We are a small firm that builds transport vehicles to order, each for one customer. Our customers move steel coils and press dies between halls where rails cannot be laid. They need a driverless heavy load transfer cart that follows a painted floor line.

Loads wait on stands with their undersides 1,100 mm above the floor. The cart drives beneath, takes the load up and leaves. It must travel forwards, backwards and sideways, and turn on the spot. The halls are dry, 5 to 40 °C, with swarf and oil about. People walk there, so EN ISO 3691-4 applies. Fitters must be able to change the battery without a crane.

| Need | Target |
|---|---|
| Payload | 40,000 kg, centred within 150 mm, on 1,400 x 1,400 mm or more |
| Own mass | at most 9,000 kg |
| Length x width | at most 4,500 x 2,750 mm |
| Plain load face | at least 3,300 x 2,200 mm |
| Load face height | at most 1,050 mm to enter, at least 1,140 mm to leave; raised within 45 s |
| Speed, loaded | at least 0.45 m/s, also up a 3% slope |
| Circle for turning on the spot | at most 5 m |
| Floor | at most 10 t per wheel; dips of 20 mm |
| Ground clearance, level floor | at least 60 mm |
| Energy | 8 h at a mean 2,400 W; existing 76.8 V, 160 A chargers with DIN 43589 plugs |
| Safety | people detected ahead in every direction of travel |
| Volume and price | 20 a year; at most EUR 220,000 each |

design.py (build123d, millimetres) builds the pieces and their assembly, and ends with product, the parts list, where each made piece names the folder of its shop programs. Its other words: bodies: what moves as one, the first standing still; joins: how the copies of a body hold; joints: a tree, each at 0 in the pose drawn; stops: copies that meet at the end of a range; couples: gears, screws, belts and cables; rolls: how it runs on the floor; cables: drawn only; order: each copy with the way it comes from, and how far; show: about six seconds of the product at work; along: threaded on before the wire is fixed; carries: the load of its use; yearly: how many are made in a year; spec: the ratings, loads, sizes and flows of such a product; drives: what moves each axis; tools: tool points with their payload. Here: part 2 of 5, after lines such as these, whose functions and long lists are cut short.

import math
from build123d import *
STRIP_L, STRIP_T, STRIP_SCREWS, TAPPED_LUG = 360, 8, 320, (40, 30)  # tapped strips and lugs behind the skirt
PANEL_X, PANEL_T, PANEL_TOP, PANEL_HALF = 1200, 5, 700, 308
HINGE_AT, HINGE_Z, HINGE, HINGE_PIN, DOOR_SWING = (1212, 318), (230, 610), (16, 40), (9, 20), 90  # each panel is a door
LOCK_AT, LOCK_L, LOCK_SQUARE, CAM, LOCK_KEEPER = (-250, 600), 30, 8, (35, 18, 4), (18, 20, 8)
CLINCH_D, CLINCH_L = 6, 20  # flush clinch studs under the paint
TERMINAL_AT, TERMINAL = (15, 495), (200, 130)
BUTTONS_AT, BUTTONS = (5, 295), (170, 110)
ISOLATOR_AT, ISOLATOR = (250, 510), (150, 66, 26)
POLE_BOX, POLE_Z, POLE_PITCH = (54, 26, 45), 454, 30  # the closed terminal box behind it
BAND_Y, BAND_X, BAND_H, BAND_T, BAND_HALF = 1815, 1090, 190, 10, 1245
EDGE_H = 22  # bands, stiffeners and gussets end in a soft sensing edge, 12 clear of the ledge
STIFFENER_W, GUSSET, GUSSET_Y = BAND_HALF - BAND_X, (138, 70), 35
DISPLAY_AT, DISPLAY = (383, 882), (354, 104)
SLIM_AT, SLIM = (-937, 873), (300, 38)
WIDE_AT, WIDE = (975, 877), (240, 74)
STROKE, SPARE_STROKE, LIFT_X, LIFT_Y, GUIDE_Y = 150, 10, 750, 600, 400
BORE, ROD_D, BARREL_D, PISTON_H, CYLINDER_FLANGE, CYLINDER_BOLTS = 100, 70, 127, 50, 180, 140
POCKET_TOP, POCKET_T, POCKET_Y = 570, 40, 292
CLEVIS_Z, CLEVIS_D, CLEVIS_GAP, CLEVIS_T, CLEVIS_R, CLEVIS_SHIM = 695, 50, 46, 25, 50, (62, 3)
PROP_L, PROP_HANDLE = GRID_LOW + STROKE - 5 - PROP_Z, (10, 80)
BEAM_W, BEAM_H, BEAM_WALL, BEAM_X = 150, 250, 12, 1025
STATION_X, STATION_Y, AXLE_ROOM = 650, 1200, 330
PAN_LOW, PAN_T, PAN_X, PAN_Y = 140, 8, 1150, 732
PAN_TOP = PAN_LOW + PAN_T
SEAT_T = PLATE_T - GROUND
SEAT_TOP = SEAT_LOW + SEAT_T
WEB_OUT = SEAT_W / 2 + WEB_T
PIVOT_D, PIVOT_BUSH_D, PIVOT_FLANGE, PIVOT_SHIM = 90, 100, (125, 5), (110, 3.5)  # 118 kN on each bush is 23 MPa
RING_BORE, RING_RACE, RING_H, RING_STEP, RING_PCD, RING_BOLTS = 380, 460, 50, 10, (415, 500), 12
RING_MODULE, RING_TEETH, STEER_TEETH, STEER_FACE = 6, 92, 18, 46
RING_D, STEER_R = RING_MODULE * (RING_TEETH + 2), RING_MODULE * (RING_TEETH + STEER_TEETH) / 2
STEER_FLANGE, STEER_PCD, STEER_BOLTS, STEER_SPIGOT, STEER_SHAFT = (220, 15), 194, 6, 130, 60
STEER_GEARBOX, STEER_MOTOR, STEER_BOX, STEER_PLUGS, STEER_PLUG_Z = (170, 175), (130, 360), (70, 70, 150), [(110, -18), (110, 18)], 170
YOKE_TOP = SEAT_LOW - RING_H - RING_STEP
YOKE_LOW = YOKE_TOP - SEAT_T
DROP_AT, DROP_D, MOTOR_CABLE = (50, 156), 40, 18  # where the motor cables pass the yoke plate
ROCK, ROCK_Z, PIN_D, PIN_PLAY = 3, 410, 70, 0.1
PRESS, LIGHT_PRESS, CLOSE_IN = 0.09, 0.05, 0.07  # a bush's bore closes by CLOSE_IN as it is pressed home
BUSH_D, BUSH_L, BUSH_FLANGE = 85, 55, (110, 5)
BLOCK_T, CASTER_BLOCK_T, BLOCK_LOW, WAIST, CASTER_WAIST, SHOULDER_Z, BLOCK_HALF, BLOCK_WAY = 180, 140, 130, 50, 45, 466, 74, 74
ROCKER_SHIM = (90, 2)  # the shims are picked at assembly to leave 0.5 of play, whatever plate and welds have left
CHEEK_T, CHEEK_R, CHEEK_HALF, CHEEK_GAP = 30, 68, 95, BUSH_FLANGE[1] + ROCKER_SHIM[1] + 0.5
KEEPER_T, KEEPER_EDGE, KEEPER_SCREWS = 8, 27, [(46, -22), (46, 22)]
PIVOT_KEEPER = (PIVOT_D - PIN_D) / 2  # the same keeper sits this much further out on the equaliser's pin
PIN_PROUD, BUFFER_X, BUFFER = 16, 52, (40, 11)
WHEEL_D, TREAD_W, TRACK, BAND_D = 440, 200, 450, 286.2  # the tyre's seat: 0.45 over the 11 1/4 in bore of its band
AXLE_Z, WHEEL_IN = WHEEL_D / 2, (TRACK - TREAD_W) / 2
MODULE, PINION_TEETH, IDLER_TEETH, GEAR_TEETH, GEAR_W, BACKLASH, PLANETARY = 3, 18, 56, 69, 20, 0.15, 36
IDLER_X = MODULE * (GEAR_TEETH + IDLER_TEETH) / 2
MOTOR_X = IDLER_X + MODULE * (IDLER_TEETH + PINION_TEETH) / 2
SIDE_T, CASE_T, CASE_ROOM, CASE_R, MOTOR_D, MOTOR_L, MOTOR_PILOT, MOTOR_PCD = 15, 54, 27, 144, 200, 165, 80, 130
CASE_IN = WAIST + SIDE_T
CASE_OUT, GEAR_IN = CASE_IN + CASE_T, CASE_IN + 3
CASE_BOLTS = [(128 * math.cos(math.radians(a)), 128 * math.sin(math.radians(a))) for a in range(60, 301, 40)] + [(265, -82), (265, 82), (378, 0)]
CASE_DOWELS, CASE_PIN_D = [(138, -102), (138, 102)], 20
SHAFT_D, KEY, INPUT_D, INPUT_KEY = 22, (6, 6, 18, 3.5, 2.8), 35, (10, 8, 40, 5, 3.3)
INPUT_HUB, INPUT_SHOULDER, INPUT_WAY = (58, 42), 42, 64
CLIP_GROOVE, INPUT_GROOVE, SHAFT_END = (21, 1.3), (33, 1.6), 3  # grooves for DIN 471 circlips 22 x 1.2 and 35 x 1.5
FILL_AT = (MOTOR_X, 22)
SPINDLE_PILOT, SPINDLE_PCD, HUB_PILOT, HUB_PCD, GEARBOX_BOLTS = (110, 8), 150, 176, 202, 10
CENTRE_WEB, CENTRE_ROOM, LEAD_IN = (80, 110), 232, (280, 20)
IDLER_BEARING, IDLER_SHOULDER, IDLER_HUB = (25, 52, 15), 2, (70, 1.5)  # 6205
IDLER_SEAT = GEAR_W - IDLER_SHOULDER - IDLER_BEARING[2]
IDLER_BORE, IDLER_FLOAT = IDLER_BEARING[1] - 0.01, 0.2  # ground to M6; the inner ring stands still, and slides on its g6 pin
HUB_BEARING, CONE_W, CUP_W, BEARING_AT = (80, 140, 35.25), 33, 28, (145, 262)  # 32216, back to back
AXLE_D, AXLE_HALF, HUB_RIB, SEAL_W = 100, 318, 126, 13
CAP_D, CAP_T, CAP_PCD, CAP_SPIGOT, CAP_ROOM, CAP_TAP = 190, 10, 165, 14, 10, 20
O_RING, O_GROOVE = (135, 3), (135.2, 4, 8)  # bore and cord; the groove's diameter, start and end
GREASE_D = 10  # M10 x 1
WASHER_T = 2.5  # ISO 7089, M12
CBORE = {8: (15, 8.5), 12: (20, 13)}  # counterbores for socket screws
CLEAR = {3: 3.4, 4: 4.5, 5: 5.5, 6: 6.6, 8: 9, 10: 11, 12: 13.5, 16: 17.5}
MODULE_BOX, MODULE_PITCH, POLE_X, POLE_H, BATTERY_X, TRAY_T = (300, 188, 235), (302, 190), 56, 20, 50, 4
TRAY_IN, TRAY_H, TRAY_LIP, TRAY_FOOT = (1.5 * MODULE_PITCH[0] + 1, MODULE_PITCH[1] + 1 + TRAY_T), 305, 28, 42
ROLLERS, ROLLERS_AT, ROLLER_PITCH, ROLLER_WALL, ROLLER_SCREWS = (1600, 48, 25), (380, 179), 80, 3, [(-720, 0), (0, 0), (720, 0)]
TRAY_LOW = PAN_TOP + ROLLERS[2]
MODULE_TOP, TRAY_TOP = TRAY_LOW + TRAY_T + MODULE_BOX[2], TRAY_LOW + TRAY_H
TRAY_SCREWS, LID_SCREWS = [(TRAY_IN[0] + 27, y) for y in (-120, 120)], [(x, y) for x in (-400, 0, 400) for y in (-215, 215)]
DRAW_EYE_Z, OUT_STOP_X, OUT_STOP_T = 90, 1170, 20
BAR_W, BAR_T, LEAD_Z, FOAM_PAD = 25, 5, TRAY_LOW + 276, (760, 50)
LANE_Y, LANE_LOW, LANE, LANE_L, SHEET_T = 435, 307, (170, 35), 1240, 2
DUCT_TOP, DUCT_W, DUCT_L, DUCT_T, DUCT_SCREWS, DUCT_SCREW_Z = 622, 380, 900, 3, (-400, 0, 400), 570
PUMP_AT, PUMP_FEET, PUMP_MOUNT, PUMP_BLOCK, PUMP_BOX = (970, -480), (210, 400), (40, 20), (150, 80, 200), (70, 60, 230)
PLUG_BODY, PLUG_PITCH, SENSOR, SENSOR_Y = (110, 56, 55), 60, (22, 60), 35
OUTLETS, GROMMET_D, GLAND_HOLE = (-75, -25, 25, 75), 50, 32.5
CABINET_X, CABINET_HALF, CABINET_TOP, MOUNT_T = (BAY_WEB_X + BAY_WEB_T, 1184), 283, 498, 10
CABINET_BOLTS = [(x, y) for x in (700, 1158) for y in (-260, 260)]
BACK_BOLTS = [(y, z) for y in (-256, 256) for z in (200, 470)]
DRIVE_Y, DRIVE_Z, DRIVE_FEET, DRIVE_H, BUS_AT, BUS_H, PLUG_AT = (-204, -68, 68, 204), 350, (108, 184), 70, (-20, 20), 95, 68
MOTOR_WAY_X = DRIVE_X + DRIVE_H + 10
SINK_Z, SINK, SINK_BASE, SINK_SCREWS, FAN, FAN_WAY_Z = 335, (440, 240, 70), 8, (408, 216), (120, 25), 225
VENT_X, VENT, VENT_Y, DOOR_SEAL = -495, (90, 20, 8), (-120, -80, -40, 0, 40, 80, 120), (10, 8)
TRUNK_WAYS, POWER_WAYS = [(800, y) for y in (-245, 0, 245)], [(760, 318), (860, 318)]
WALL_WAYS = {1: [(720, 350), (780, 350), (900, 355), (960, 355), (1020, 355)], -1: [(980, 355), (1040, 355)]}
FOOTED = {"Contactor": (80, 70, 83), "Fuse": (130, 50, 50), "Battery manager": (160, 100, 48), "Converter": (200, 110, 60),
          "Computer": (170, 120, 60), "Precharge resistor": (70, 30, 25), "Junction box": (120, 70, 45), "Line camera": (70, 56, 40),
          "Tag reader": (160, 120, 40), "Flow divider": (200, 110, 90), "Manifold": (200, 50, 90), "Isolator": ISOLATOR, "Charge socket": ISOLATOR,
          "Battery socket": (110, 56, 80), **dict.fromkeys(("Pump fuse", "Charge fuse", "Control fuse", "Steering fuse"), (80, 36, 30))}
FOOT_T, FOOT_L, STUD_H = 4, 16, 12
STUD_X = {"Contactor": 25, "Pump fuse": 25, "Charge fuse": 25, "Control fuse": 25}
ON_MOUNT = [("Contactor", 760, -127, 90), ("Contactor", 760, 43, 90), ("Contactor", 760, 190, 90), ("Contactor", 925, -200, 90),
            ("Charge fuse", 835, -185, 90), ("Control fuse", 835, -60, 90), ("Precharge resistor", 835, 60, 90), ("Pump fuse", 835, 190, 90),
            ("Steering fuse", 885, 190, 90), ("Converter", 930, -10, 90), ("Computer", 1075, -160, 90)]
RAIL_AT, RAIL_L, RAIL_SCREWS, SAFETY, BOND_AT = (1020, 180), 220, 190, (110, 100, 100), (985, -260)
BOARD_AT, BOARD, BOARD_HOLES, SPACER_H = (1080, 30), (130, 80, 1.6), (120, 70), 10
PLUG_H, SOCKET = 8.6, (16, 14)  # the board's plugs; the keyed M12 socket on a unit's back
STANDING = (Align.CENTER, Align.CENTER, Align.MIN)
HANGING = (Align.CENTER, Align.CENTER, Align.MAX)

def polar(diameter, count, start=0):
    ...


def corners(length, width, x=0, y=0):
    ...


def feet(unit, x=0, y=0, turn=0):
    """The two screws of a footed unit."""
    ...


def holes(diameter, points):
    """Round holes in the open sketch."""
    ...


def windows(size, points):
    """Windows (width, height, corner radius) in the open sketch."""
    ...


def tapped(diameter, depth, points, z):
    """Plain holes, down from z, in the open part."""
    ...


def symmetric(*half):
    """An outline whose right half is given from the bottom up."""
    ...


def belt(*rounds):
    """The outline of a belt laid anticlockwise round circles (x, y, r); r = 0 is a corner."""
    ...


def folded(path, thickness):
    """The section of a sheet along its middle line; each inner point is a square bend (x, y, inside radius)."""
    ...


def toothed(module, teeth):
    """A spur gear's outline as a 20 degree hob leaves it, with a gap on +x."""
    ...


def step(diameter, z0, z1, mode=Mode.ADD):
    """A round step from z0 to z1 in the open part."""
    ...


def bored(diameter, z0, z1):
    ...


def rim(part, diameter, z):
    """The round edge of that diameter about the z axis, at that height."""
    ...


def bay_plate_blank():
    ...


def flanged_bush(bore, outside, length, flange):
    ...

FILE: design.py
def make_caster_yoke_plate():
    with BuildPart() as part:
        with BuildSketch():
            Circle(RING_D / 2)
            holes(CLEAR[16], polar(RING_PCD[1], RING_BOLTS))
            holes(8, polar(2 * BUFFER_X, 2))
        extrude(amount=SEAT_T)
    return part.part


def make_yoke_cheek():
    with BuildPart() as part:
        with BuildSketch():
            add(belt((CHEEK_HALF, YOKE_LOW - ROCK_Z, 0), (-CHEEK_HALF, YOKE_LOW - ROCK_Z, 0), (0, 0, CHEEK_R)))
            holes(10, KEEPER_SCREWS)
        extrude(amount=CHEEK_T)
        bored(PIN_D, 0, CHEEK_T)
        chamfer(rim(part, PIN_D, CHEEK_T), 1)
    return part.part


def bushed_block(waist, thick):
    """A rocker's block about its pin, with a bush seat in each end."""
    with BuildPart() as part:
        with BuildSketch():
            symmetric((waist, BLOCK_LOW - ROCK_Z), (waist, -44), (BLOCK_HALF, -20), (BLOCK_HALF, SHOULDER_Z - ROCK_Z))
            holes(BLOCK_WAY, [(0, 0)])
        extrude(amount=thick)
        bored(BUSH_D, 0, BUSH_L + 1)
        bored(BUSH_D, thick - BUSH_L - 1, thick)
        chamfer(rim(part, BUSH_D, 0) + rim(part, BUSH_D, thick), 1)
    return part.part


def make_rocker_block():
    return bushed_block(WAIST, BLOCK_T)


def make_caster_block():
    with BuildPart() as part:
        add(bushed_block(CASTER_WAIST, CASTER_BLOCK_T))
        with BuildSketch(Plane.YZ):
            with Locations((AXLE_Z - ROCK_Z, CASTER_BLOCK_T / 2)):
                Circle(AXLE_D / 2)
        extrude(amount=CASTER_WAIST, both=True, mode=Mode.SUBTRACT)
    return part.part


def make_pivot_bush():
    return flanged_bush(PIN_D, BUSH_D, BUSH_L, BUSH_FLANGE)


def make_equaliser_bush():
    return flanged_bush(PIVOT_D, PIVOT_BUSH_D, BUSH_L, PIVOT_FLANGE)


ROCKER_GRIP, CASTER_GRIP, PIVOT_GRIP = BLOCK_T + 2 * (CHEEK_GAP + CHEEK_T), CASTER_BLOCK_T + 2 * (CHEEK_GAP + CHEEK_T), 2 * AXLE_ROOM
ROCKER_GREASE_Z, PIVOT_GREASE_Z = CHEEK_T + CHEEK_GAP + BUSH_L / 2, AXLE_ROOM - WEB_OUT + BUSH_L / 2  # from a pin's keeper face to the bush's groove


def greased_pin(part, diameter, grip, grease_z):
    """A pin's body in the open part: z = 0 is the keeper's face; grease goes in at both ends."""
    step(diameter - PIN_PLAY, -grip - 2, PIN_PROUD)
    chamfer(rim(part, diameter - PIN_PLAY, PIN_PROUD) + rim(part, diameter - PIN_PLAY, -grip - 2), 2)
    for end, way, cross in ((PIN_PROUD, -1, -grease_z), (-grip - 2, 1, grease_z - grip)):
        bored(GREASE_D - 1, *sorted((end, cross + way * 6)))
        bored(GREASE_D, *sorted((end, end + way * 10)))
        with Locations(Plane.YZ * Pos(0, cross)):
            Cylinder(5 / 2, diameter, align=HANGING, mode=Mode.SUBTRACT)


def slotted_pin(grip):
    with BuildPart() as part:
        greased_pin(part, PIN_D, grip, ROCKER_GREASE_Z)
        with Locations((KEEPER_EDGE - 0.2, 0, -0.2)):  # DIN 15058 keeper slot
            Box(20, PIN_D, KEEPER_T + 0.6, align=(Align.MIN, Align.CENTER, Align.MIN), mode=Mode.SUBTRACT)
    return part.part


def make_rocker_pin():
    return slotted_pin(ROCKER_GRIP)


def make_caster_pin():
    return slotted_pin(CASTER_GRIP)


def make_equaliser_pin():
    with BuildPart() as part:
        greased_pin(part, PIVOT_D, PIVOT_GRIP, PIVOT_GREASE_Z)
        with BuildSketch(Plane.XY.offset(-0.2)):  # a groove for the keeper, as the pin is longer than the mill
            Circle(PIVOT_D)
            Circle(KEEPER_EDGE + PIVOT_KEEPER - 0.2, mode=Mode.SUBTRACT)
        extrude(amount=KEEPER_T + 0.6, mode=Mode.SUBTRACT)
    return part.part


def make_keeper():
    with BuildPart() as part:
        with BuildSketch():
            with Locations((KEEPER_EDGE, 0)):
                RectangleRounded(36, 78, 4, align=(Align.MIN, Align.CENTER))
            holes(CLEAR[10], KEEPER_SCREWS)
        extrude(amount=KEEPER_T)
    return part.part


# ================================================================ wheel drive
MOTOR_SCREWS = [(MOTOR_X + x, y) for x, y in polar(MOTOR_PCD, 4, 45)]
GEAR_ROOMS = [(x, MODULE * (teeth / 2 + 1) + gap) for x, teeth, gap in ((0, GEAR_TEETH, 4), (IDLER_X, IDLER_TEETH, 4), (MOTOR_X, PINION_TEETH, 10))]


def make_rocker_plate():
    with BuildPart() as part:
        with BuildSketch():
            add(belt((0, 0, CASE_R), (MOTOR_X, 0, MOTOR_D / 2)))
            holes(MOTOR_PILOT, [(MOTOR_X, 0)])
            holes(INPUT_D + 15, [(0, 0)])  # clears the input shaft's end; the block closes it
            holes(IDLER_BEARING[0], [(IDLER_X, 0)])
            holes(12, CASE_BOLTS)
            holes(10, CASE_DOWELS)
            holes(CLEAR[8], MOTOR_SCREWS)
        extrude(amount=SIDE_T)
        tapped(*CBORE[8], MOTOR_SCREWS, SIDE_T)
    return part.part


def make_gear_case():
    """Bedded on the rocker plate in flange sealant, and filled with fluid grease through its plug."""
    with BuildPart() as part:
        with BuildSketch():
            add(belt((0, 0, CASE_R), (MOTOR_X, 0, MOTOR_D / 2)))
            holes(INPUT_WAY, [(0, 0)])
            holes(CASE_PIN_D, [(IDLER_X, 0)])
            holes(GREASE_D, [FILL_AT])
            holes(CLEAR[12], CASE_BOLTS + polar(SPINDLE_PCD, GEARBOX_BOLTS))
        extrude(amount=CASE_T)
        with BuildSketch() as room:
            for x, radius in GEAR_ROOMS:
                with Locations((x, 0)):
                    Circle(radius)
            fillet([v for v in room.vertices() if abs(v.Y) > 1], 10)
        extrude(amount=CASE_ROOM, mode=Mode.SUBTRACT)
        tapped(*CBORE[12], polar(SPINDLE_PCD, GEARBOX_BOLTS), CASE_ROOM + CBORE[12][1])
        tapped(*CBORE[12], CASE_BOLTS, CASE_T)
        tapped(10, 16, CASE_DOWELS, 16)
        tapped(*SPINDLE_PILOT, [(0, 0)], CASE_T)
    return part.part


def keyed_bore(part, diameter, length, key):
    """A bore with its keyway on +x, in the open part."""
    bored(diameter, 0, length)
    chamfer(rim(part, diameter, 0) + rim(part, diameter, length), 0.5)
    Box(diameter / 2 + key[4], key[0], length, align=(Align.MIN, Align.CENTER, Align.MIN), mode=Mode.SUBTRACT)


def make_motor_pinion():
    with BuildPart() as part:
        extrude(toothed(MODULE, PINION_TEETH), amount=GEAR_W)
        keyed_bore(part, SHAFT_D, GEAR_W, KEY)
    return part.part


def make_input_gear():
    with BuildPart() as part:
        extrude(toothed(MODULE, GEAR_TEETH), amount=GEAR_W)
        step(INPUT_HUB[0], GEAR_W, INPUT_HUB[1])
        chamfer(rim(part, *INPUT_HUB), 1)
        keyed_bore(part, INPUT_D, INPUT_HUB[1], INPUT_KEY)
    return part.part


def make_idler_gear():
    _, outside, width = IDLER_BEARING
    with BuildPart() as part:
        extrude(toothed(MODULE, IDLER_TEETH), amount=GEAR_W)
        step(IDLER_HUB[0], -IDLER_HUB[1], 0)
        bored(IDLER_BORE, -IDLER_HUB[1], IDLER_SEAT + width)
        bored(outside - 6, IDLER_SEAT + width, GEAR_W)
        bored(outside + 3, IDLER_SEAT - 2.15, IDLER_SEAT)  # groove for a DIN 472 circlip 52 x 2
        chamfer(rim(part, IDLER_BORE, -IDLER_HUB[1]), 0.5)
    return part.part


def make_idler_pin():
    bore, _, width = IDLER_BEARING
    with BuildPart() as part:
        step(bore - 0.04, WAIST + 2, GEAR_IN + IDLER_SEAT)
        step(bore - 0.01, GEAR_IN + IDLER_SEAT, GEAR_IN + IDLER_SEAT + width)
        step(bore + 6, GEAR_IN + IDLER_SEAT + width, CASE_IN + CASE_ROOM)
        step(CASE_PIN_D + LIGHT_PRESS, CASE_IN + CASE_ROOM, CASE_OUT - 4)
        chamfer(rim(part, bore - 0.04, WAIST + 2) + rim(part, CASE_PIN_D + LIGHT_PRESS, CASE_OUT - 4), 1)
    return part.part


def make_idler_spacer():
    length = GEAR_IN + IDLER_SEAT - CASE_IN - IDLER_FLOAT
    with BuildPart() as part:
        step(IDLER_BEARING[0] + 6, 0, length)
        bored(IDLER_BEARING[0] + 0.3, 0, length)
    return part.part


def tyre_seat(part):
    """The seat of a press-on tyre with its lead-in, in the open part."""
    step(BAND_D, 0, TREAD_W - LEAD_IN[1])
    step(LEAD_IN[0], TREAD_W - LEAD_IN[1], TREAD_W)
    chamfer(rim(part, BAND_D, TREAD_W - LEAD_IN[1]) + rim(part, BAND_D, 0), 2)


def make_wheel_centre():
    with BuildPart() as part:
        tyre_seat(part)
        bored(CENTRE_ROOM, 0, CENTRE_WEB[0])
        bored(HUB_PILOT, *CENTRE_WEB)
        bored(CENTRE_ROOM, CENTRE_WEB[1], TREAD_W)
        chamfer(rim(part, HUB_PILOT, CENTRE_WEB[0]), 1)
        tapped(CLEAR[12], CENTRE_WEB[1] - CENTRE_WEB[0], polar(HUB_PCD, GEARBOX_BOLTS), CENTRE_WEB[1])
    return part.part


# ================================================================ caster
BEARING_OUT = BEARING_AT[1] + HUB_BEARING[2]
AXLE_THREAD = (BEARING_OUT - 5, BEARING_OUT - 1)  # the thread's relief


def make_caster_hub():
    """Each cup stops on the rib between them; the seal follows the inner cup into its seat."""
    seat = HUB_BEARING[1] - LIGHT_PRESS  # P7: the cups turn under the load
    with BuildPart() as part:
        tyre_seat(part)
        bored(HUB_RIB, 0, TREAD_W)
        bored(seat, 0, BEARING_AT[0] + HUB_BEARING[2] - WHEEL_IN)
        bored(seat, BEARING_AT[1] - WHEEL_IN, TREAD_W)
        chamfer(rim(part, seat, 0) + rim(part, seat, TREAD_W), 1)
        tapped(8, CAP_TAP, polar(CAP_PCD, 6), TREAD_W)
    return part.part


def make_caster_axle():
    seat = HUB_BEARING[0]
    with BuildPart() as part:
        step(seat - 0.04, -AXLE_HALF, -AXLE_THREAD[1])  # M80 x 2, 6g
        step(seat - 3, -AXLE_THREAD[1], -AXLE_THREAD[0])
        step(seat - 0.02, -AXLE_THREAD[0], -BEARING_AT[0])  # g6: the locknut slides the cones to set them
        step(AXLE_D - 0.1, -BEARING_AT[0], -CASTER_WAIST)
        step(AXLE_D + PRESS, -CASTER_WAIST, CASTER_WAIST)
        step(AXLE_D + 10, CASTER_WAIST, CASTER_WAIST + 12)
        step(AXLE_D - 0.1, CASTER_WAIST + 12, BEARING_AT[0])
        step(seat - 0.02, BEARING_AT[0], AXLE_THREAD[0])
        step(seat - 3, *AXLE_THREAD)
        step(seat - 0.04, AXLE_THREAD[1], AXLE_HALF)
        for side in (-1, 1):
            chamfer(rim(part, seat - 0.04, side * AXLE_HALF) + rim(part, AXLE_D - 0.1, side * BEARING_AT[0]), 1.5)
    return part.part


def make_hub_cap():
    with BuildPart() as part:
        step(CAP_D, -CAP_T, 0)
        step(HUB_BEARING[1] - 0.15, 0, O_GROOVE[1])
        step(*O_GROOVE)
        step(HUB_BEARING[1] - 0.15, O_GROOVE[2], CAP_SPIGOT)
        bored(HUB_RIB, CAP_SPIGOT - CAP_ROOM, CAP_SPIGOT)
        chamfer(rim(part, HUB_BEARING[1] - 0.15, CAP_SPIGOT) + rim(part, CAP_D, -CAP_T), 1)
        tapped(CLEAR[8], CAP_T, polar(CAP_PCD, 6), 0)
    return part.part


# ================================================================ battery tray and cabinet
def hat(half, height, lip, thickness):
    """The middle line of an open trough with outward lips: inside half width, outside height."""
    x, low, top = half + thickness / 2, thickness / 2, height - thickness / 2
    return [(-half - thickness - lip, top), (-x, top, thickness), (-x, low, thickness), (x, low, thickness), (x, top, thickness), (half + thickness + lip, top)]


def trough(half, height, thickness):
    """The middle line of a plain trough: inside half width, outside height."""
    x = half + thickness / 2
    return [(-x, height), (-x, thickness / 2, thickness), (x, thickness / 2, thickness), (x, height)]


TRAY_PATH = hat(TRAY_IN[1], TRAY_H, TRAY_LIP, TRAY_T)
TRAY_END_PATH = [(TRAY_T / 2, TRAY_H), (TRAY_T / 2, TRAY_T / 2, TRAY_T), (TRAY_FOOT, TRAY_T / 2)]
TRAY_WAYS = (-MODULE_PITCH[1] / 2, MODULE_PITCH[1] / 2, -150)  # minus, plus, and the cells' sense lead
CABINET_PATH = trough(CABINET_HALF, CABINET_TOP - PAN_TOP, SHEET_T)
LANE_PATH = trough(LANE[0] / 2 - SHEET_T, LANE[1], SHEET_T)
DUCT_PATH = [(DUCT_T / 2, DUCT_SCREW_Z - DUCT_TOP - 20), (DUCT_T / 2, -DUCT_T / 2, DUCT_T), (DUCT_W, -DUCT_T / 2, DUCT_T), (DUCT_W, -35)]


def make_battery_tray():
    with BuildPart() as part:
        extrude(folded(TRAY_PATH, TRAY_T), amount=TRAY_IN[0], both=True)
        with BuildSketch(Plane.XZ.offset(-TRAY_H)):
            with Locations(*[(y, x) for x, y in LID_SCREWS]):
                Circle(8.7 / 2)  # M6 clinch nuts
        extrude(amount=TRAY_T, mode=Mode.SUBTRACT)
    return part.part


def battery_end(ways):
    with BuildPart() as part:
        extrude(folded(TRAY_END_PATH, TRAY_T), amount=TRAY_IN[1] + TRAY_T, both=True)
        if ways:
            with BuildSketch(Plane.XZ):
                with Locations(*[(x - TRAY_IN[0], y) for x, y in TRAY_SCREWS]):
                    Circle(CLEAR[8] / 2)
            extrude(amount=-TRAY_T, mode=Mode.SUBTRACT)
            with BuildSketch(Plane.YZ):
                with Locations(*[(LEAD_Z - TRAY_LOW, -y) for y in ways]):
                    Circle(GLAND_HOLE / 2)
            extrude(amount=TRAY_T, mode=Mode.SUBTRACT)
    return part.part


def make_battery_front():
    return battery_end(TRAY_WAYS)


def make_battery_back():
    return battery_end(())


def make_battery_lid():
    """Guards the poles and clamps the modules. It has no gasket, so that a venting cell's gas gets out."""
    with BuildPart() as part:
        with BuildSketch():
            RectangleRounded(2 * (TRAY_IN[0] + TRAY_T), 2 * (TRAY_IN[1] + TRAY_T + TRAY_LIP), 5)
            holes(CLEAR[6], LID_SCREWS)
        extrude(amount=TRAY_T)
    return part.part


def make_draw_eye():
    with BuildPart() as part:
        with BuildSketch():
            add(belt((0, 30, 0), (0, -30, 0), (30, 0, 25)))
            holes(26, [(30, 0)])
        extrude(amount=STRIP_T)
    return part.part


def make_battery_chock():
    """Packs the tray's foot down to the pan, between the roller tracks."""
    with BuildPart() as part:
        with BuildSketch():
            RectangleRounded(36, 2 * TRAY_SCREWS[1][1] + 40, 5)
            holes(CLEAR[8], [(0, y) for _, y in TRAY_SCREWS])
        extrude(amount=ROLLERS[2])
    return part.part


def make_battery_stop():
    """Its screw's head catches the tray at the tracks' end, and is taken out once a trolley stands there."""
    with BuildPart() as part:
        with BuildSketch():
            RectangleRounded(40, 60, 5)
            holes(12, [(0, 0)])
        extrude(amount=OUT_STOP_T)
    return part.part


def copper_bar(stations):
    with BuildPart() as part:
        with BuildSketch():
            SlotCenterToCenter(stations[-1] - stations[0], BAR_W)
            holes(CLEAR[8], [(x, 0) for x in stations])
        extrude(amount=BAR_T)
    return part.part


def make_battery_link():
    return copper_bar((-MODULE_PITCH[1] / 2, MODULE_PITCH[1] / 2))


def make_bus_bar():
    return copper_bar(DRIVE_Y)


def make_cabinet_shell():
    """Floor and side walls; z runs outward through the bay."""
    with BuildPart() as part:
        with BuildSketch(Plane.XY.offset(CABINET_X[0] + SHEET_T)):
            add(folded(CABINET_PATH, SHEET_T))
        extrude(amount=CABINET_X[1] - CABINET_X[0] - SHEET_T)
        for side, size, ways in ((1, GROMMET_D, WALL_WAYS[1]), (-1, GROMMET_D, WALL_WAYS[-1]), (-1, GLAND_HOLE, POWER_WAYS)):
            with BuildSketch(Plane.YZ.offset(side * CABINET_HALF)):
                with Locations(*[(z - PAN_TOP, x) for x, z in ways]):
                    Circle(size / 2)
            extrude(amount=side * SHEET_T, mode=Mode.SUBTRACT)
        with BuildSketch(Plane.XZ):
            with Locations(*[(y, x) for x, y in CABINET_BOLTS]):
                Circle(CLEAR[8] / 2)
        extrude(amount=-SHEET_T, mode=Mode.SUBTRACT)
    return part.part


def make_cabinet_end():
    with BuildPart() as part:
        with BuildSketch() as plan:
            with Locations((0, PAN_TOP)):
                Rectangle(2 * (CABINET_HALF + SHEET_T), CABINET_TOP - PAN_TOP, align=(Align.CENTER, Align.MIN))
            fillet(plan.vertices().group_by(Axis.Y)[0], 2 * SHEET_T)
            holes(CLEAR[8], BACK_BOLTS)
            windows((SINK[0] + 20, SINK[1] + 20, 20), [(0, SINK_Z)])  # the heat sink stands outside
        extrude(amount=SHEET_T)
    return part.part


def make_cabinet_roof():
    with BuildPart() as part:
        with BuildSketch():
            with Locations((CABINET_X[0], 0)):
                Rectangle(CABINET_X[1] - CABINET_X[0], 2 * (CABINET_HALF + SHEET_T), align=(Align.MIN, Align.CENTER))
            holes(GLAND_HOLE, [(MOTOR_WAY_X, y) for y in DRIVE_Y])
            holes(GROMMET_D, TRUNK_WAYS)
        extrude(amount=SHEET_T)
    return part.part


def make_mounting_plate():
    """Carries the switchgear, and leads the converter's heat into the floor pan."""
    (x0, y), (x1, _) = CABINET_BOLTS[1], CABINET_BOLTS[-1]
    with BuildPart() as part:
        with BuildSketch():
            with Locations(((x0 + x1) / 2, 0)):
                RectangleRounded(x1 - x0 + 32, 2 * y + 32, 6)
            holes(CLEAR[8], CABINET_BOLTS)
            holes(6, [BOND_AT])
            holes(5, [p for unit in ON_MOUNT for p in feet(*unit)] + [(RAIL_AT[0] + x, RAIL_AT[1]) for x, _ in polar(RAIL_SCREWS, 2)])
            holes(3, corners(*BOARD_HOLES, *BOARD_AT))
        extrude(amount=MOUNT_T)
    return part.part


def make_drive_plate():
    """Closes the cabinet's end, and leads the drives' 600 W to the heat sink on its back."""
    (y, z0), (_, z1) = BACK_BOLTS[-2:]
    with BuildPart() as part:
        with BuildSketch():
            with Locations((0, (z0 + z1) / 2)):
                RectangleRounded(2 * y + 28, z1 - z0 + 28, 6)
            holes(CLEAR[8], BACK_BOLTS)
            holes(6, [p for y in DRIVE_Y for p in corners(*DRIVE_FEET, y, DRIVE_Z)] + corners(*SINK_SCREWS, 0, SINK_Z))
            holes(12, [(0, FAN_WAY_Z)])
        extrude(amount=MOUNT_T)
    return part.part


def make_cable_tray():
    with BuildPart() as part:
        extrude(folded(DUCT_PATH, DUCT_T), amount=DUCT_L / 2, both=True)
        with BuildSketch(Plane.YZ):
            with Locations(*[(DUCT_SCREW_Z - DUCT_TOP, y) for y in DUCT_SCREWS]):
                Circle(CLEAR[6] / 2)
        extrude(amount=DUCT_T, mode=Mode.SUBTRACT)
    return part.part


def make_cross_tray():
    with BuildPart() as part:
        extrude(folded(LANE_PATH, SHEET_T), amount=LANE_L / 2, both=True)
    return part.part


def make_output_board():
    with BuildPart() as part:
        with BuildSketch():
            Rectangle(*BOARD[:2])
            holes(3.2, corners(*BOARD_HOLES))
        extrude(amount=BOARD[2])
    return part.part


# ================================================================ bought: fasteners
HEADS = {3: 5.5, 4: 7, 5: 8.5, 6: 10, 8: 13, 10: 16, 12: 18, 16: 24}
KEYS = {3: 2.5, 4: 3, 5: 4, 6: 5, 8: 6, 10: 8, 12: 10, 16: 14}


def socket(across, top, depth):
    with Locations((0, 0, top - depth)):
        add(Solid.extrude(Face(Wire.make_polygon(polar(across / math.cos(math.pi / 6), 6))), (0, 0, depth)), mode=Mode.SUBTRACT)


def make_cap_screw(d, length):
    with BuildPart() as part:
        step(d, -length, 0)
        step(HEADS[d], 0, d)
        socket(KEYS[d], d, d / 2)
    return part.part


def make_button_screw(d, length):
    with BuildPart() as part:
        step(d, -length, 0)
        step(1.75 * d, 0, 0.55 * d)
        fillet(rim(part, 1.75 * d, 0.55 * d), 0.45 * d)
        socket(0.625 * d, 0.55 * d, 0.35 * d)
    return part.part


def make_countersunk_screw(d, length):
    with BuildPart() as part:
        step(d, -length, 0)
        Cone(d / 2, 1.12 * d, 0.62 * d, align=HANGING)
        socket(0.625 * d, 0, 0.4 * d)
    return part.part


def make_washer():
    return ring(13, 24, WASHER_T)


def make_rocker_shim():
    return ring(PIN_D + 0.2, *ROCKER_SHIM)


def make_pivot_shim():
    return ring(PIVOT_D + 0.2, *PIVOT_SHIM)


def make_clevis_shim():
    return ring(CLEVIS_D + 0.2, *CLEVIS_SHIM)


def nut(d, across, height):
    with BuildPart() as part:
        with BuildSketch():
            RegularPolygon(across / 2, 6, major_radius=False)
            holes(d, [(0, 0)])
        extrude(amount=height)
    return part.part


def make_nut():
    return nut(6, 10, 5.2)


def make_panel_nut():
    return nut(22, 28, 6)


def make_switch_nut():
    return nut(12, 17, 4)


def make_clinch_stud():
    with BuildPart() as part:
        step(CLINCH_D, 0, CLINCH_L)
        chamfer(rim(part, CLINCH_D, CLINCH_L), 0.6)
    return part.part


def make_clinch_nut():
    with BuildPart() as part:
        step(8.7, -0.9, 0)
        step(11, 0, 4)
        bored(6, -0.9, 4)
    return part.part


def make_board_spacer():
    with BuildPart() as part:
        with BuildSketch():
            RegularPolygon(5.5 / 2, 6, major_radius=False)
        extrude(amount=SPACER_H)
        step(3, -6, 0)
        bored(3, 2, SPACER_H)
    return part.part


def dowel(diameter, length):
    with BuildPart() as part:
        step(diameter, 0, length)
        chamfer(part.edges().filter_by(GeomType.CIRCLE), 1)
    return part.part


def make_dowel():
    return dowel(10, 24)


def make_prop_handle():
    return dowel(*PROP_HANDLE)


def parallel_key(key):
    with BuildPart() as part:
        with BuildSketch():
            SlotOverall(key[2], key[0])
        extrude(amount=key[1])
    return part.part


def make_key():
    return parallel_key(KEY)


def make_input_key():
    return parallel_key(INPUT_KEY)


def split_ring(bore, outside, thick, gap):
    with BuildPart() as part:
        step(outside, 0, thick)
        bored(bore, 0, thick)
        Box(outside, gap, thick, align=(Align.MIN, Align.CENTER, Align.MIN), mode=Mode.SUBTRACT)
    return part.part


def make_circlip():
    return split_ring(CLEVIS_D - 3, CLEVIS_D + 7, 2, 5)


def make_gear_circlip():
    return split_ring(CLIP_GROOVE[0], CLIP_GROOVE[0] + 5.6, 1.2, 3)


def make_input_circlip():
    return split_ring(INPUT_GROOVE[0], INPUT_GROOVE[0] + 7.8, 1.5, 4)


def make_bore_circlip():
    return split_ring(IDLER_BEARING[1] - 6.4, IDLER_BEARING[1] + 3, 2, 12)


def make_fill_plug():
    with BuildPart() as part:
        step(GREASE_D, -8, 0)
        step(14, 0, 3)
        socket(5, 3, 5)
    return part.part


def make_grease_nipple():
    with BuildPart() as part:
        with BuildSketch():
            RegularPolygon(11 / 2, 6, major_radius=False)
        extrude(amount=4)
        step(GREASE_D, -5.5, 0)
        step(6.5, 4, 11)
        fillet(rim(part, 6.5, 11), 2)
    return part.part


def grommet(hole, wall, bore):
    with BuildPart() as part:
        step(hole + 3, -3, 0)
        chamfer(rim(part, hole + 3, -3), 2)
        step(hole, 0, wall)
        step(hole + 8, wall, wall + 3)
        bored(bore, -3, wall + 3)
    return part.part


def make_grommet():
    return grommet(GROMMET_D, SHEET_T, GROMMET_D - 7)


def make_pan_grommet():
    return grommet(GROMMET_D, PAN_T, GROMMET_D - 7)


def make_wall_grommet():
    return grommet(GROMMET_D, BEAM_WALL, GROMMET_D - 7)


def make_yoke_grommet():
    return grommet(DROP_D, SEAT_T, MOTOR_CABLE + 1)


def make_cable_gland():
    with BuildPart() as part:
        add(nut(21, 36, 26))
        step(32, -11, 0)
        bored(21, -11, 0)
    return part.part


def make_gland_nut():
    return nut(32, 41, 6)


def make_battery_pad():
    """Drawn as the lid squeezes it, from 90 free."""
    with BuildPart() as part:
        Box(*FOAM_PAD, TRAY_TOP - MODULE_TOP, align=STANDING)
    return part.part

def sensing_edge(length):
    with BuildPart() as part:
        with BuildSketch(Plane.YZ) as section:
            Rectangle(BAND_T, EDGE_H, align=(Align.CENTER, Align.MAX))
            fillet(section.vertices().group_by(Axis.Y)[0], 2)
        extrude(amount=length / 2, both=True)
    return part.part


def make_end_edge():
    return sensing_edge(2 * BAND_HALF)


def make_side_edge():
    return sensing_edge(2 * (BAND_Y - BAND_T) - 1)


def make_short_edge():
    return sensing_edge(STIFFENER_W)


def make_door_seal():
    """On the cabinet's rim; drawn as the door squeezes its lip, from 22 free to 16, and to 14 under the service plate."""
    width, lap = DOOR_SEAL
    half, top = CABINET_HALF + SHEET_T / 2, CABINET_TOP + SHEET_T / 2
    path = [(-half, PAN_TOP + 3 * SHEET_T), (-half, top, 1), (half, top, 1), (half, PAN_TOP + 3 * SHEET_T)]
    with BuildPart() as part:
        extrude(folded(path, width), amount=PANEL_X - CABINET_X[1] + lap, dir=(0, 0, 1))
        with BuildSketch():
            Rectangle(2 * half + SHEET_T, top + SHEET_T / 2, align=(Align.CENTER, Align.MIN))
            Rectangle(2 * half - SHEET_T, top - SHEET_T / 2, align=(Align.CENTER, Align.MIN), mode=Mode.SUBTRACT)
        extrude(amount=lap, mode=Mode.SUBTRACT)
        with BuildSketch(Plane.XY.offset(PANEL_X - CABINET_X[1] + lap)):
            bay_plate_blank()
        extrude(amount=-SHEET_T, mode=Mode.SUBTRACT)
    return part.part


HINGE_OFF = HINGE_AT[0] - PANEL_X


def make_hinge_pin():
    """The post's half; its back plate stops the other half's heel."""
    (barrel, half), (pin, length) = HINGE, HINGE_PIN
    with BuildPart() as part:
        step(barrel, -half, 0)
        step(pin - 0.1, 0, length)
        chamfer(rim(part, pin - 0.1, length), 1)
        with Locations((-HINGE_OFF, -barrel / 2, -half)):
            Box(HINGE_OFF, barrel / 2, half, align=Align.MIN)
            Box(HINGE_OFF - barrel / 2 - 1, barrel + 4, 2 * half, align=Align.MIN)
    return part.part


def make_hinge_socket():
    (barrel, half), (pin, length) = HINGE, HINGE_PIN
    with BuildPart() as part:
        step(barrel, 0, half)
        with Locations((PANEL_T - HINGE_OFF, 0)):  # welded to the door's face
            Box(6, 24, half, align=(Align.MIN, Align.MAX, Align.MIN))
        Box(10, barrel / 2 + 1, half, align=Align.MIN)  # heel
        bored(pin, 0, length + 1)
    return part.part


def make_lock_barrel():
    with BuildPart() as part:
        step(28, 0, 4)
        chamfer(rim(part, 28, 4), 1.5)
        step(22, -LOCK_L, 0)
        bored(13.1, -LOCK_L, 4)
        bored(16.1, -12.05, -5.95)
    return part.part


def make_lock_spindle():
    with BuildPart() as part:
        step(13, -LOCK_L, -4)
        step(16, -12, -6)
        with Locations((0, 0, -LOCK_L - CAM[2])):  # a square for the cam, and one for the key
            Box(LOCK_SQUARE, LOCK_SQUARE, LOCK_L + CAM[2] + 3, align=STANDING)
        bored(5, -LOCK_L - CAM[2], -LOCK_L + 10)
    return part.part


def make_lock_cam():
    reach, width, thick = CAM
    with BuildPart() as part:
        with BuildSketch():
            with Locations((width / 2, 0)):
                RectangleRounded(reach + width / 2, width, 4, align=(Align.MAX, Align.CENTER))
            Rectangle(LOCK_SQUARE + 0.1, LOCK_SQUARE + 0.1, mode=Mode.SUBTRACT)
        extrude(amount=thick)
    return part.part


def make_roller_track():
    """Its high wall guides the tray. The rollers turn on needle bearings, and are drawn as one with the channel"""
    length, width, height = ROLLERS
    with BuildPart() as part:
        with BuildSketch():
            Rectangle(length, width)
            holes(CLEAR[6], ROLLER_SCREWS)
        extrude(amount=ROLLER_WALL)
        for side, wall in ((-1, height - 4), (1, height + 15)):
            with Locations((0, side * (width - ROLLER_WALL) / 2)):
                Box(length, ROLLER_WALL, wall, align=STANDING)
        with BuildSketch(Plane.XZ):
            with Locations((0, height - 10)):
                with GridLocations(ROLLER_PITCH, 0, length // ROLLER_PITCH, 1):
                    Circle(10)
        extrude(amount=width / 2 - 1, both=True)
    return part.part


def make_rocker_buffer():
    with BuildPart() as part:
        step(BUFFER[0], 0, BUFFER[1])
        step(8, -20, 0)
    return part.part


def make_pump_mount():
    with BuildPart() as part:
        step(PUMP_MOUNT[0], 0, PUMP_MOUNT[1])
        step(8, -10, 0)
        bored(8, PUMP_MOUNT[1] - 14, PUMP_MOUNT[1])
    return part.part


# ================================================================ bought: running gear
def race_balls(radius):
    """The row of balls, drawn as a ridge on the inner ring."""
    with Locations((0, 0, (RING_H + RING_STEP) / 2)):
        return Torus(RING_RACE / 2, radius, mode=Mode.PRIVATE)


def make_inner_race():
    with BuildPart() as part:
        step(RING_RACE - 2, RING_STEP, RING_STEP + RING_H)
        add(race_balls(10))
        bored(RING_BORE, 0, RING_STEP + RING_H)
        tapped(16, 32, polar(RING_PCD[0], RING_BOLTS), RING_STEP + RING_H)
    return part.part


def make_geared_race():
    with BuildPart() as part:
        extrude(toothed(RING_MODULE, RING_TEETH), amount=RING_H)
        bored(RING_RACE + 2, 0, RING_H)
        add(race_balls(10.05), mode=Mode.SUBTRACT)
        tapped(16, 32, polar(RING_PCD[1], RING_BOLTS), 32)
    return part.part


STEER_PINION_TOP = YOKE_TOP + RING_H - SEAT_TOP


def make_steering_motor():
    """z = 0 is the flange's face."""
    with BuildPart() as part:
        step(STEER_SPIGOT, STEER_PINION_TOP + 6, 0)
        step(STEER_FLANGE[0], 0, STEER_FLANGE[1])
        step(STEER_GEARBOX[0], STEER_FLANGE[1], STEER_GEARBOX[1])
        with BuildSketch(Plane.XY.offset(STEER_GEARBOX[1])):
            RectangleRounded(STEER_MOTOR[0], STEER_MOTOR[0], 20)
        extrude(amount=STEER_MOTOR[1] - STEER_GEARBOX[1])
        with Locations((STEER_MOTOR[0] / 2, 0, STEER_PLUG_Z + 20)):  # its drive
            Box(*STEER_BOX, align=(Align.MIN, Align.CENTER, Align.MIN))
        with Locations(*[(x, y, STEER_PLUG_Z) for x, y in STEER_PLUGS]):  # keyed plugs, in and out
            Cylinder(14, 20, align=STANDING)
        bored(STEER_SHAFT + 0.05, STEER_PINION_TOP, 60)
        bored(STEER_SHAFT + 20.05, 29.95, 60.05)
        tapped(CLEAR[12], STEER_FLANGE[1], polar(STEER_PCD, STEER_BOLTS, 30), STEER_FLANGE[1])
    return part.part


def make_steering_pinion():
    with BuildPart() as part:
        extrude(Pos(0, 0, STEER_PINION_TOP - STEER_FACE) * toothed(RING_MODULE, STEER_TEETH), amount=STEER_FACE)
        step(STEER_SHAFT, STEER_PINION_TOP, 30)
        step(STEER_SHAFT + 20, 30, 60)  # its bearings and planet carrier
    return part.part


def make_tyre_band():
    with BuildPart() as part:
        step(BAND_D + 16, 0, TREAD_W)
        bored(BAND_D - PRESS, 0, TREAD_W)  # sold at 285.75, and drawn as its seat stretches it
    return part.part


def make_tyre():
    with BuildPart() as part:
        with BuildSketch(Plane.XZ) as section:
            Polygon((BAND_D / 2 + 8, 0), (WHEEL_D / 2, 4), (WHEEL_D / 2, TREAD_W - 4), (BAND_D / 2 + 8, TREAD_W), align=None)
            fillet(section.vertices().group_by(Axis.X)[-1], 8)
        revolve(axis=Axis.Z)
    return part.part


def key_place(diameter, key, z):
    """The floor of a keyseat on +x of a shaft."""
    return Plane(origin=(diameter / 2 - key[3], 0, z), x_dir=(0, 0, 1), z_dir=(1, 0, 0))


def keyseat(diameter, key, z):
    """A keyseat P9 in the open shaft."""
    with BuildSketch(key_place(diameter, key, z), mode=Mode.PRIVATE) as seat:
        SlotOverall(key[2], key[0] - 0.04)
    extrude(seat.sketch, amount=key[1], mode=Mode.SUBTRACT)


def make_motor_stator():
    with BuildPart() as part:
        step(MOTOR_D - 4, -MOTOR_L, 0)
        with Locations(*[(0, 0, -z) for z in range(20, 71, 12)]):  # cooling ribs
            Cylinder(MOTOR_D / 2, 6)
        step(MOTOR_PILOT - 0.04, 0, 4)
        with Locations((0, -MOTOR_D / 2 + 15, -120)):  # terminal box
            Box(100, 65, 70, align=(Align.CENTER, Align.MAX, Align.CENTER))
        bored(111, -MOTOR_L + 20, -24)
        bored(30.05, -MOTOR_L, 4)
        tapped(8, 18, polar(MOTOR_PCD, 4, 45), 0)
    return part.part


def make_motor_rotor():
    gear = GEAR_IN - WAIST
    with BuildPart() as part:
        step(110, -MOTOR_L + 20.1, -24.1)
        step(30, -MOTOR_L - 55, gear)
        step(12, -MOTOR_L - 75, -MOTOR_L - 55)
        step(SHAFT_D, gear, gear + GEAR_W)
        step(CLIP_GROOVE[0], gear + GEAR_W, gear + GEAR_W + CLIP_GROOVE[1])
        step(SHAFT_D, gear + GEAR_W + CLIP_GROOVE[1], gear + GEAR_W + SHAFT_END)
        keyseat(SHAFT_D, KEY, gear + GEAR_W / 2)
    return part.part


def make_motor_brake():
    with BuildPart() as part:
        step(128, -MOTOR_L - 58, -MOTOR_L)
        chamfer(rim(part, 128, -MOTOR_L - 58), 4)
        with Locations((0, -55, -MOTOR_L - 30)):  # hand release
            Box(12, 50, 12, align=(Align.CENTER, Align.MAX, Align.CENTER))
        bored(31, -MOTOR_L - 58, -MOTOR_L)
    return part.part


def make_motor_encoder():
    with BuildPart() as part:
        step(70, -MOTOR_L - 85, -MOTOR_L - 58)
        fillet(rim(part, 70, -MOTOR_L - 85), 4)
        bored(13, -MOTOR_L - 77, -MOTOR_L - 58)
    return part.part


HUB_FACE = WHEEL_IN + CENTRE_WEB[0]


def make_gearbox_spindle():
    with BuildPart() as part:
        step(SPINDLE_PILOT[0] - 0.06, CASE_OUT - SPINDLE_PILOT[1] + 0.5, CASE_OUT)
        step(190, CASE_OUT, CASE_OUT + 50)
        step(120, CASE_OUT + 50, HUB_FACE + 60)
        step(140, HUB_FACE + 10, HUB_FACE + 30)  # the wheel's two taper roller bearings
        bored(INPUT_SHOULDER + 0.05, CASE_IN, HUB_FACE + 60)
        tapped(12, 26, polar(SPINDLE_PCD, GEARBOX_BOLTS), CASE_OUT + 26)
    return part.part


def make_gearbox_hub():
    with BuildPart() as part:
        step(HUB_PILOT - 0.06, CASE_OUT + 51, WHEEL_IN + TREAD_W - 4)
        step(CENTRE_ROOM - 6, HUB_FACE - 28, HUB_FACE)
        step(130, WHEEL_IN + TREAD_W - 4, WHEEL_IN + TREAD_W + 6)
        chamfer(rim(part, HUB_PILOT - 0.06, WHEEL_IN + TREAD_W - 4), 3)
        bored(120.06, CASE_OUT, HUB_FACE + 61)
        bored(140.06, HUB_FACE + 9.95, HUB_FACE + 30.05)
        bored(46, HUB_FACE + 61, HUB_FACE + 101)
        tapped(12, 28, polar(HUB_PCD, GEARBOX_BOLTS), HUB_FACE)
    return part.part


def make_gearbox_input():
    groove = GEAR_IN - INPUT_GROOVE[1]
    with BuildPart() as part:
        step(INPUT_D, groove - SHAFT_END, groove)
        step(INPUT_GROOVE[0], groove, GEAR_IN)
        step(INPUT_D, GEAR_IN, GEAR_IN + INPUT_HUB[1])
        step(INPUT_SHOULDER, GEAR_IN + INPUT_HUB[1], HUB_FACE + 60.1)
        step(44, HUB_FACE + 60.1, HUB_FACE + 100.9)  # sun wheels
        keyseat(INPUT_D, INPUT_KEY, GEAR_IN + INPUT_HUB[1] / 2)
    return part.part


def ring(bore, outside, width):
    with BuildPart() as part:
        step(outside, 0, width)
        bored(bore, 0, width)
    return part.part


def make_idler_inner_ring():
    return ring(IDLER_BEARING[0], 33.6, IDLER_BEARING[2])


def make_idler_outer_ring():
    return ring(33.7, *IDLER_BEARING[1:])


def make_bearing_cone():
    with BuildPart() as part:
        Cone(66, 58, HUB_BEARING[2], align=STANDING)
        bored(HUB_BEARING[1], CONE_W, HUB_BEARING[2])
        bored(HUB_BEARING[0], 0, CONE_W)
    return part.part


def make_bearing_cup():
    _, outside, width = HUB_BEARING
    with BuildPart() as part:
        step(outside, width - CUP_W, width)
        Cone(66.03, 58.03, width, align=STANDING, mode=Mode.SUBTRACT)
    return part.part


def make_hub_seal():
    with BuildPart() as part:
        step(HUB_BEARING[1], 0, SEAL_W)
        bored(AXLE_D - 0.1, 0, SEAL_W)
        with BuildSketch(Plane.XY.offset(3)):
            Circle(HUB_BEARING[1] / 2 - 3)
            Circle(AXLE_D / 2 + 3, mode=Mode.SUBTRACT)
        extrude(amount=SEAL_W - 3, mode=Mode.SUBTRACT)
    return part.part


def make_cap_seal():
    with BuildPart() as part:
        Torus(sum(O_RING) / 2, O_RING[1] / 2)
    return part.part


def make_locknut():
    with BuildPart() as part:
        step(105, 0, 18)
        bored(HUB_BEARING[0], 0, 18)
        with PolarLocations(105 / 2, 4):
            Box(7, 8, 18, align=STANDING, mode=Mode.SUBTRACT)
    return part.part


def make_proximity_switch():
    with BuildPart() as part:
        step(12, 0, 55)
        step(9, 55, 62)
    return part.part


# ================================================================ bought: hydraulics
GLAND_LOW, BARREL_LOW = -15, -250


def make_cylinder_barrel():
    with BuildPart() as part:
        with BuildSketch():
            RectangleRounded(CYLINDER_FLANGE, CYLINDER_FLANGE, 12)
            holes(16, corners(CYLINDER_BOLTS, CYLINDER_BOLTS))
        extrude(amount=30)  # the rod side's port, G3/8, is in this flange's edge
        step(105, 30, 42)  # gland with seal and wiper
        step(BARREL_D, BARREL_LOW, 0)
        with Locations((0, 0, BARREL_LOW)):  # holding valve, port G3/8
            Box(80, 80, 60, align=HANGING)
        bored(BORE, GLAND_LOW - STROKE - PISTON_H - SPARE_STROKE, GLAND_LOW)
        bored(ROD_D + 0.05, GLAND_LOW, 42)
    return part.part


def make_cylinder_rod():
    eye = CLEVIS_Z - POCKET_TOP
    with BuildPart() as part:
        step(BORE - 0.1, GLAND_LOW - STROKE - PISTON_H, GLAND_LOW - STROKE)
        step(ROD_D, GLAND_LOW - STROKE, eye - 63)
        with BuildSketch(Plane.YZ):
            add(belt((-26, eye - 63, 0), (26, eye - 63, 0), (0, eye, 55)))
            holes(CLEVIS_D, [(0, eye)])
        extrude(amount=CLEVIS_GAP / 2 - 1, both=True)
    return part.part


def make_power_unit():
    _, block, high = PUMP_BLOCK
    with BuildPart() as part:
        with BuildSketch():
            RectangleRounded(PUMP_FEET[0] + 36, PUMP_FEET[1] + 40, 10)
            holes(CLEAR[8], corners(*PUMP_FEET))
        extrude(amount=8)
        Box(*PUMP_BLOCK, align=STANDING)  # pump and valves
        with BuildSketch(Plane.XZ.offset(-block / 2)):  # tank
            with Locations((0, 8)):
                RectangleRounded(170, 280, 25, align=(Align.CENTER, Align.MIN))
        extrude(amount=-190)
        with BuildSketch(Plane.XZ.offset(block / 2)):  # motor
            with Locations((0, 115)):
                Circle(80)
        extrude(amount=190)
        with Locations((0, -PUMP_FEET[1] / 2, PUMP_BOX[2])):  # its closed terminal box
            Box(*PUMP_BOX[:2], 50, align=HANGING)
        with Locations((-40, 205, 288)):  # filler
            Cylinder(20, 15, align=STANDING)
        with Locations((0, 0, high)):  # hand pump, for a flat battery
            Cylinder(16, 60, align=STANDING)
    return part.part


def make_pressure_sensor():
    across_flats, height = SENSOR
    with BuildPart() as part:
        with BuildSketch():
            RegularPolygon(across_flats / 2, 6, major_radius=False)
        extrude(amount=10)
        step(14, -12, 0)  # M14 x 1.5, ISO 6149
        step(across_flats - 2, 10, height - SOCKET[1])
        step(12, height - SOCKET[1], height)
    return part.part


# ================================================================ bought: electrics
def footed(unit, studs=(), stud_d=20):
    """A housing on two feet, with terminal studs on its top."""
    length, width, height = FOOTED[unit]
    with BuildPart() as part:
        with BuildSketch():
            RectangleRounded(length + 2 * FOOT_L, min(width, 30), 4)
            holes(CLEAR[5], feet(unit))
        extrude(amount=FOOT_T)
        with BuildSketch():
            RectangleRounded(length, width, 5)
        extrude(amount=height)
        chamfer(part.edges().group_by(Axis.Z)[-1], 2)
        if studs:
            with Locations(*[(x, 0, height) for x in studs]):
                Cylinder(stud_d / 2, STUD_H, align=STANDING)
    return part.part


def studded(unit):
    return footed(unit, (-STUD_X[unit], STUD_X[unit]))


def make_contactor():
    return studded("Contactor")


def make_fuse():
    """Its studs lie under a closed cover, as the battery manager's do; the cables go in at the ends."""
    return footed("Fuse")


def make_branch_fuse():
    return studded("Pump fuse")


def make_steering_fuse():
    return footed("Steering fuse")


def make_battery_manager():
    return footed("Battery manager")


def make_battery_socket():
    length, width, height = FOOTED["Battery socket"]
    with BuildPart() as part:
        add(footed("Battery socket"))
        with Locations((0, 0, height)):
            Box(length - 14, width - 14, 45, align=HANGING, mode=Mode.SUBTRACT)
    return part.part


def make_battery_plug():
    (length, width, height), seat = PLUG_BODY, FOOTED["Battery socket"][2]
    with BuildPart() as part:
        with BuildSketch(Plane.XY.offset(seat)):
            RectangleRounded(length, width, 5)
        extrude(amount=height)
        with Locations((0, 0, seat)):
            Box(length - 14.2, width - 14.2, 44, align=HANGING)
        with BuildSketch(Plane.YZ):  # handle
            with Locations((0, seat + height - 5)):
                RectangleRounded(width + 30, 50, 10, align=(Align.CENTER, Align.MIN))
            windows((width + 14, 32, 6), [(0, seat + height + 19)])
        extrude(amount=8, both=True)
    return part.part


def finned(unit):
    length, width, height = FOOTED[unit]
    with BuildPart() as part:
        add(footed(unit))
        with Locations((0, -width / 2, height)):
            with GridLocations(12, 0, int(length / 12) - 2, 1):
                Box(6, width, 24, mode=Mode.SUBTRACT)
    return part.part


def make_converter():
    return finned("Converter")


def make_computer():
    return finned("Computer")


def make_precharge_resistor():
    return footed("Precharge resistor")


def make_junction_box():
    return footed("Junction box")


def make_tag_reader():
    return footed("Tag reader")


def make_flow_divider():
    with BuildPart() as part:
        add(footed("Flow divider", OUTLETS))
        tapped(14, 15, [(x, SENSOR_Y) for x in OUTLETS], FOOTED["Flow divider"][2])
    return part.part


def make_manifold():
    return footed("Manifold", OUTLETS)


def make_line_camera():
    height = FOOTED["Line camera"][2]
    with BuildPart() as part:
        add(footed("Line camera"))
        step(50, height, height + 20)  # shroud with a ring of lamps
        bored(44, height + 4, height + 20)
        step(18, height, height + 12)
    return part.part


def bay_unit(unit):
    """The isolator's or the charge socket's housing; its closed terminal box passes the door, and takes the cables from below."""
    with BuildPart() as part:
        add(footed(unit))
        with BuildSketch():
            with Locations((POLE_Z - ISOLATOR_AT[1], 0)):
                RectangleRounded(POLE_BOX[1], POLE_BOX[0], 4)
        extrude(amount=-POLE_BOX[2])
    return part.part


def make_isolator():
    with BuildPart() as part:
        add(bay_unit("Isolator"))
        bored(12.1, 10, ISOLATOR[2])
        bored(24.1, 10, 16.05)
    return part.part


def make_isolator_handle():
    with BuildPart() as part:
        step(24, 10.05, 16)
        step(12, 16, ISOLATOR[2])
        step(44, ISOLATOR[2], ISOLATOR[2] + 6)
        with BuildSketch(Plane.XY.offset(ISOLATOR[2] + 6)):
            with Locations((-15, 0)):
                SlotOverall(100, 18)
        extrude(amount=13)
    return part.part


def make_charge_socket():
    with BuildPart() as part:
        add(bay_unit("Charge socket"))
        with BuildSketch(Plane.XY.offset(ISOLATOR[2])):
            RectangleRounded(90, 50, 8)
            holes(18, polar(40, 2))
        extrude(amount=18)
    return part.part


def make_battery_module():
    length, width, height = MODULE_BOX
    with BuildPart() as part:
        with BuildSketch():
            RectangleRounded(length, width, 8)
        extrude(amount=height)
        with Locations((-POLE_X, 0, height), (POLE_X, 0, height)):
            Cylinder(14, POLE_H, align=STANDING)
        tapped(8, 22, polar(2 * POLE_X, 2), height + POLE_H)
    return part.part


def make_motor_drive():
    posts = [(0, y) for y in BUS_AT]
    with BuildPart() as part:
        with BuildSketch():
            RectangleRounded(DRIVE_FEET[0] + 20, DRIVE_FEET[1] + 16, 6)
            holes(CLEAR[6], corners(*DRIVE_FEET))
        extrude(amount=8)
        with BuildSketch():
            RectangleRounded(DRIVE_FEET[0] + 16, DRIVE_FEET[1] - 14, 10)
        extrude(amount=DRIVE_H)
        with Locations((0, PLUG_AT, DRIVE_H)):  # keyed motor and feedback plug
            Box(50, 30, 22, align=STANDING)
        with Locations(*posts):
            Cylinder(11, BUS_H, align=STANDING)
        tapped(8, 20, posts, BUS_H)
    return part.part


def make_heat_sink():
    """Two fans blow into its fins: 0.06 K/W, so 600 W warm it by 36 K."""
    length, height, depth = SINK
    with BuildPart() as part:
        with BuildSketch():
            Rectangle(length, height)
            holes(CLEAR[6], corners(*SINK_SCREWS))
        extrude(amount=SINK_BASE)
        with BuildSketch():
            with GridLocations(12, 0, 32, 1):
                Rectangle(2.5, height)
        extrude(amount=depth)
        with BuildSketch(Plane.XY.offset(depth)):  # the fans' rotors and finger guards
            with GridLocations(length / 2 - 30, 0, 2, 1):
                RectangleRounded(FAN[0], FAN[0], 6)
                Circle(FAN[0] / 2 - 3, mode=Mode.SUBTRACT)
                Circle(22)
                Rectangle(FAN[0] - 2, 5)
                Rectangle(5, FAN[0] - 2)
        extrude(amount=FAN[1])
    return part.part


def make_rail():
    """EN 60715 top-hat rail 35 x 7.5."""
    with BuildPart() as part:
        with BuildSketch(Plane.YZ):
            symmetric((13.5, 0), (13.5, 6.5), (17.5, 6.5), (17.5, 7.5), (12.5, 7.5), (12.5, 1))
        extrude(amount=RAIL_L / 2, both=True)
        tapped(CLEAR[5], 1, polar(RAIL_SCREWS, 2), 1)
    return part.part


def make_safety_controller():
    with BuildPart() as part:
        with Locations((0, 0, 4)):
            Box(*SAFETY, align=STANDING)
        with BuildSketch(Plane.YZ):  # the clip's seat on the rail
            symmetric((17, 4), (17, 6.5), (17.5, 6.5), (17.5, 7.5))
        extrude(amount=SAFETY[0] / 2, both=True, mode=Mode.SUBTRACT)
    return part.part


BEZEL_T, UNIT_DEPTH = 4, 35


def flush_unit(size, depth):
    with BuildPart() as part:
        with BuildSketch():
            RectangleRounded(*size, 3)
        extrude(amount=BEZEL_T)
        with BuildSketch():
            RectangleRounded(size[0] - 35, size[1] - 11, 3)
        extrude(amount=-depth)
        step(SOCKET[0], -depth - SOCKET[1], -depth)
        with Locations(*[(x, y, BEZEL_T) for x, y in polar(size[0] - 14, 2)]):
            CounterSinkHole(CLEAR[4] / 2, 4.48, counter_sink_angle=90)
    return part.part


def make_direction_display():
    return flush_unit(DISPLAY, UNIT_DEPTH)


def make_slim_indicator():
    return flush_unit(SLIM, BAND_T)


def make_wide_indicator():
    return flush_unit(WIDE, BAND_T)


def make_operator_terminal():
    return flush_unit(TERMINAL, UNIT_DEPTH)


def make_terminal_screen():
    with BuildPart() as part:
        with BuildSketch(Plane.XY.offset(BEZEL_T)):
            RectangleRounded(TERMINAL[0] - 46, TERMINAL[1] - 42, 3)
        extrude(amount=1)
    return part.part


def make_button_box():
    with BuildPart() as part:
        add(flush_unit(BUTTONS, UNIT_DEPTH))
        with GridLocations(42, 46, 3, 2):
            Cylinder(14, BEZEL_T + 6, align=STANDING)
    return part.part
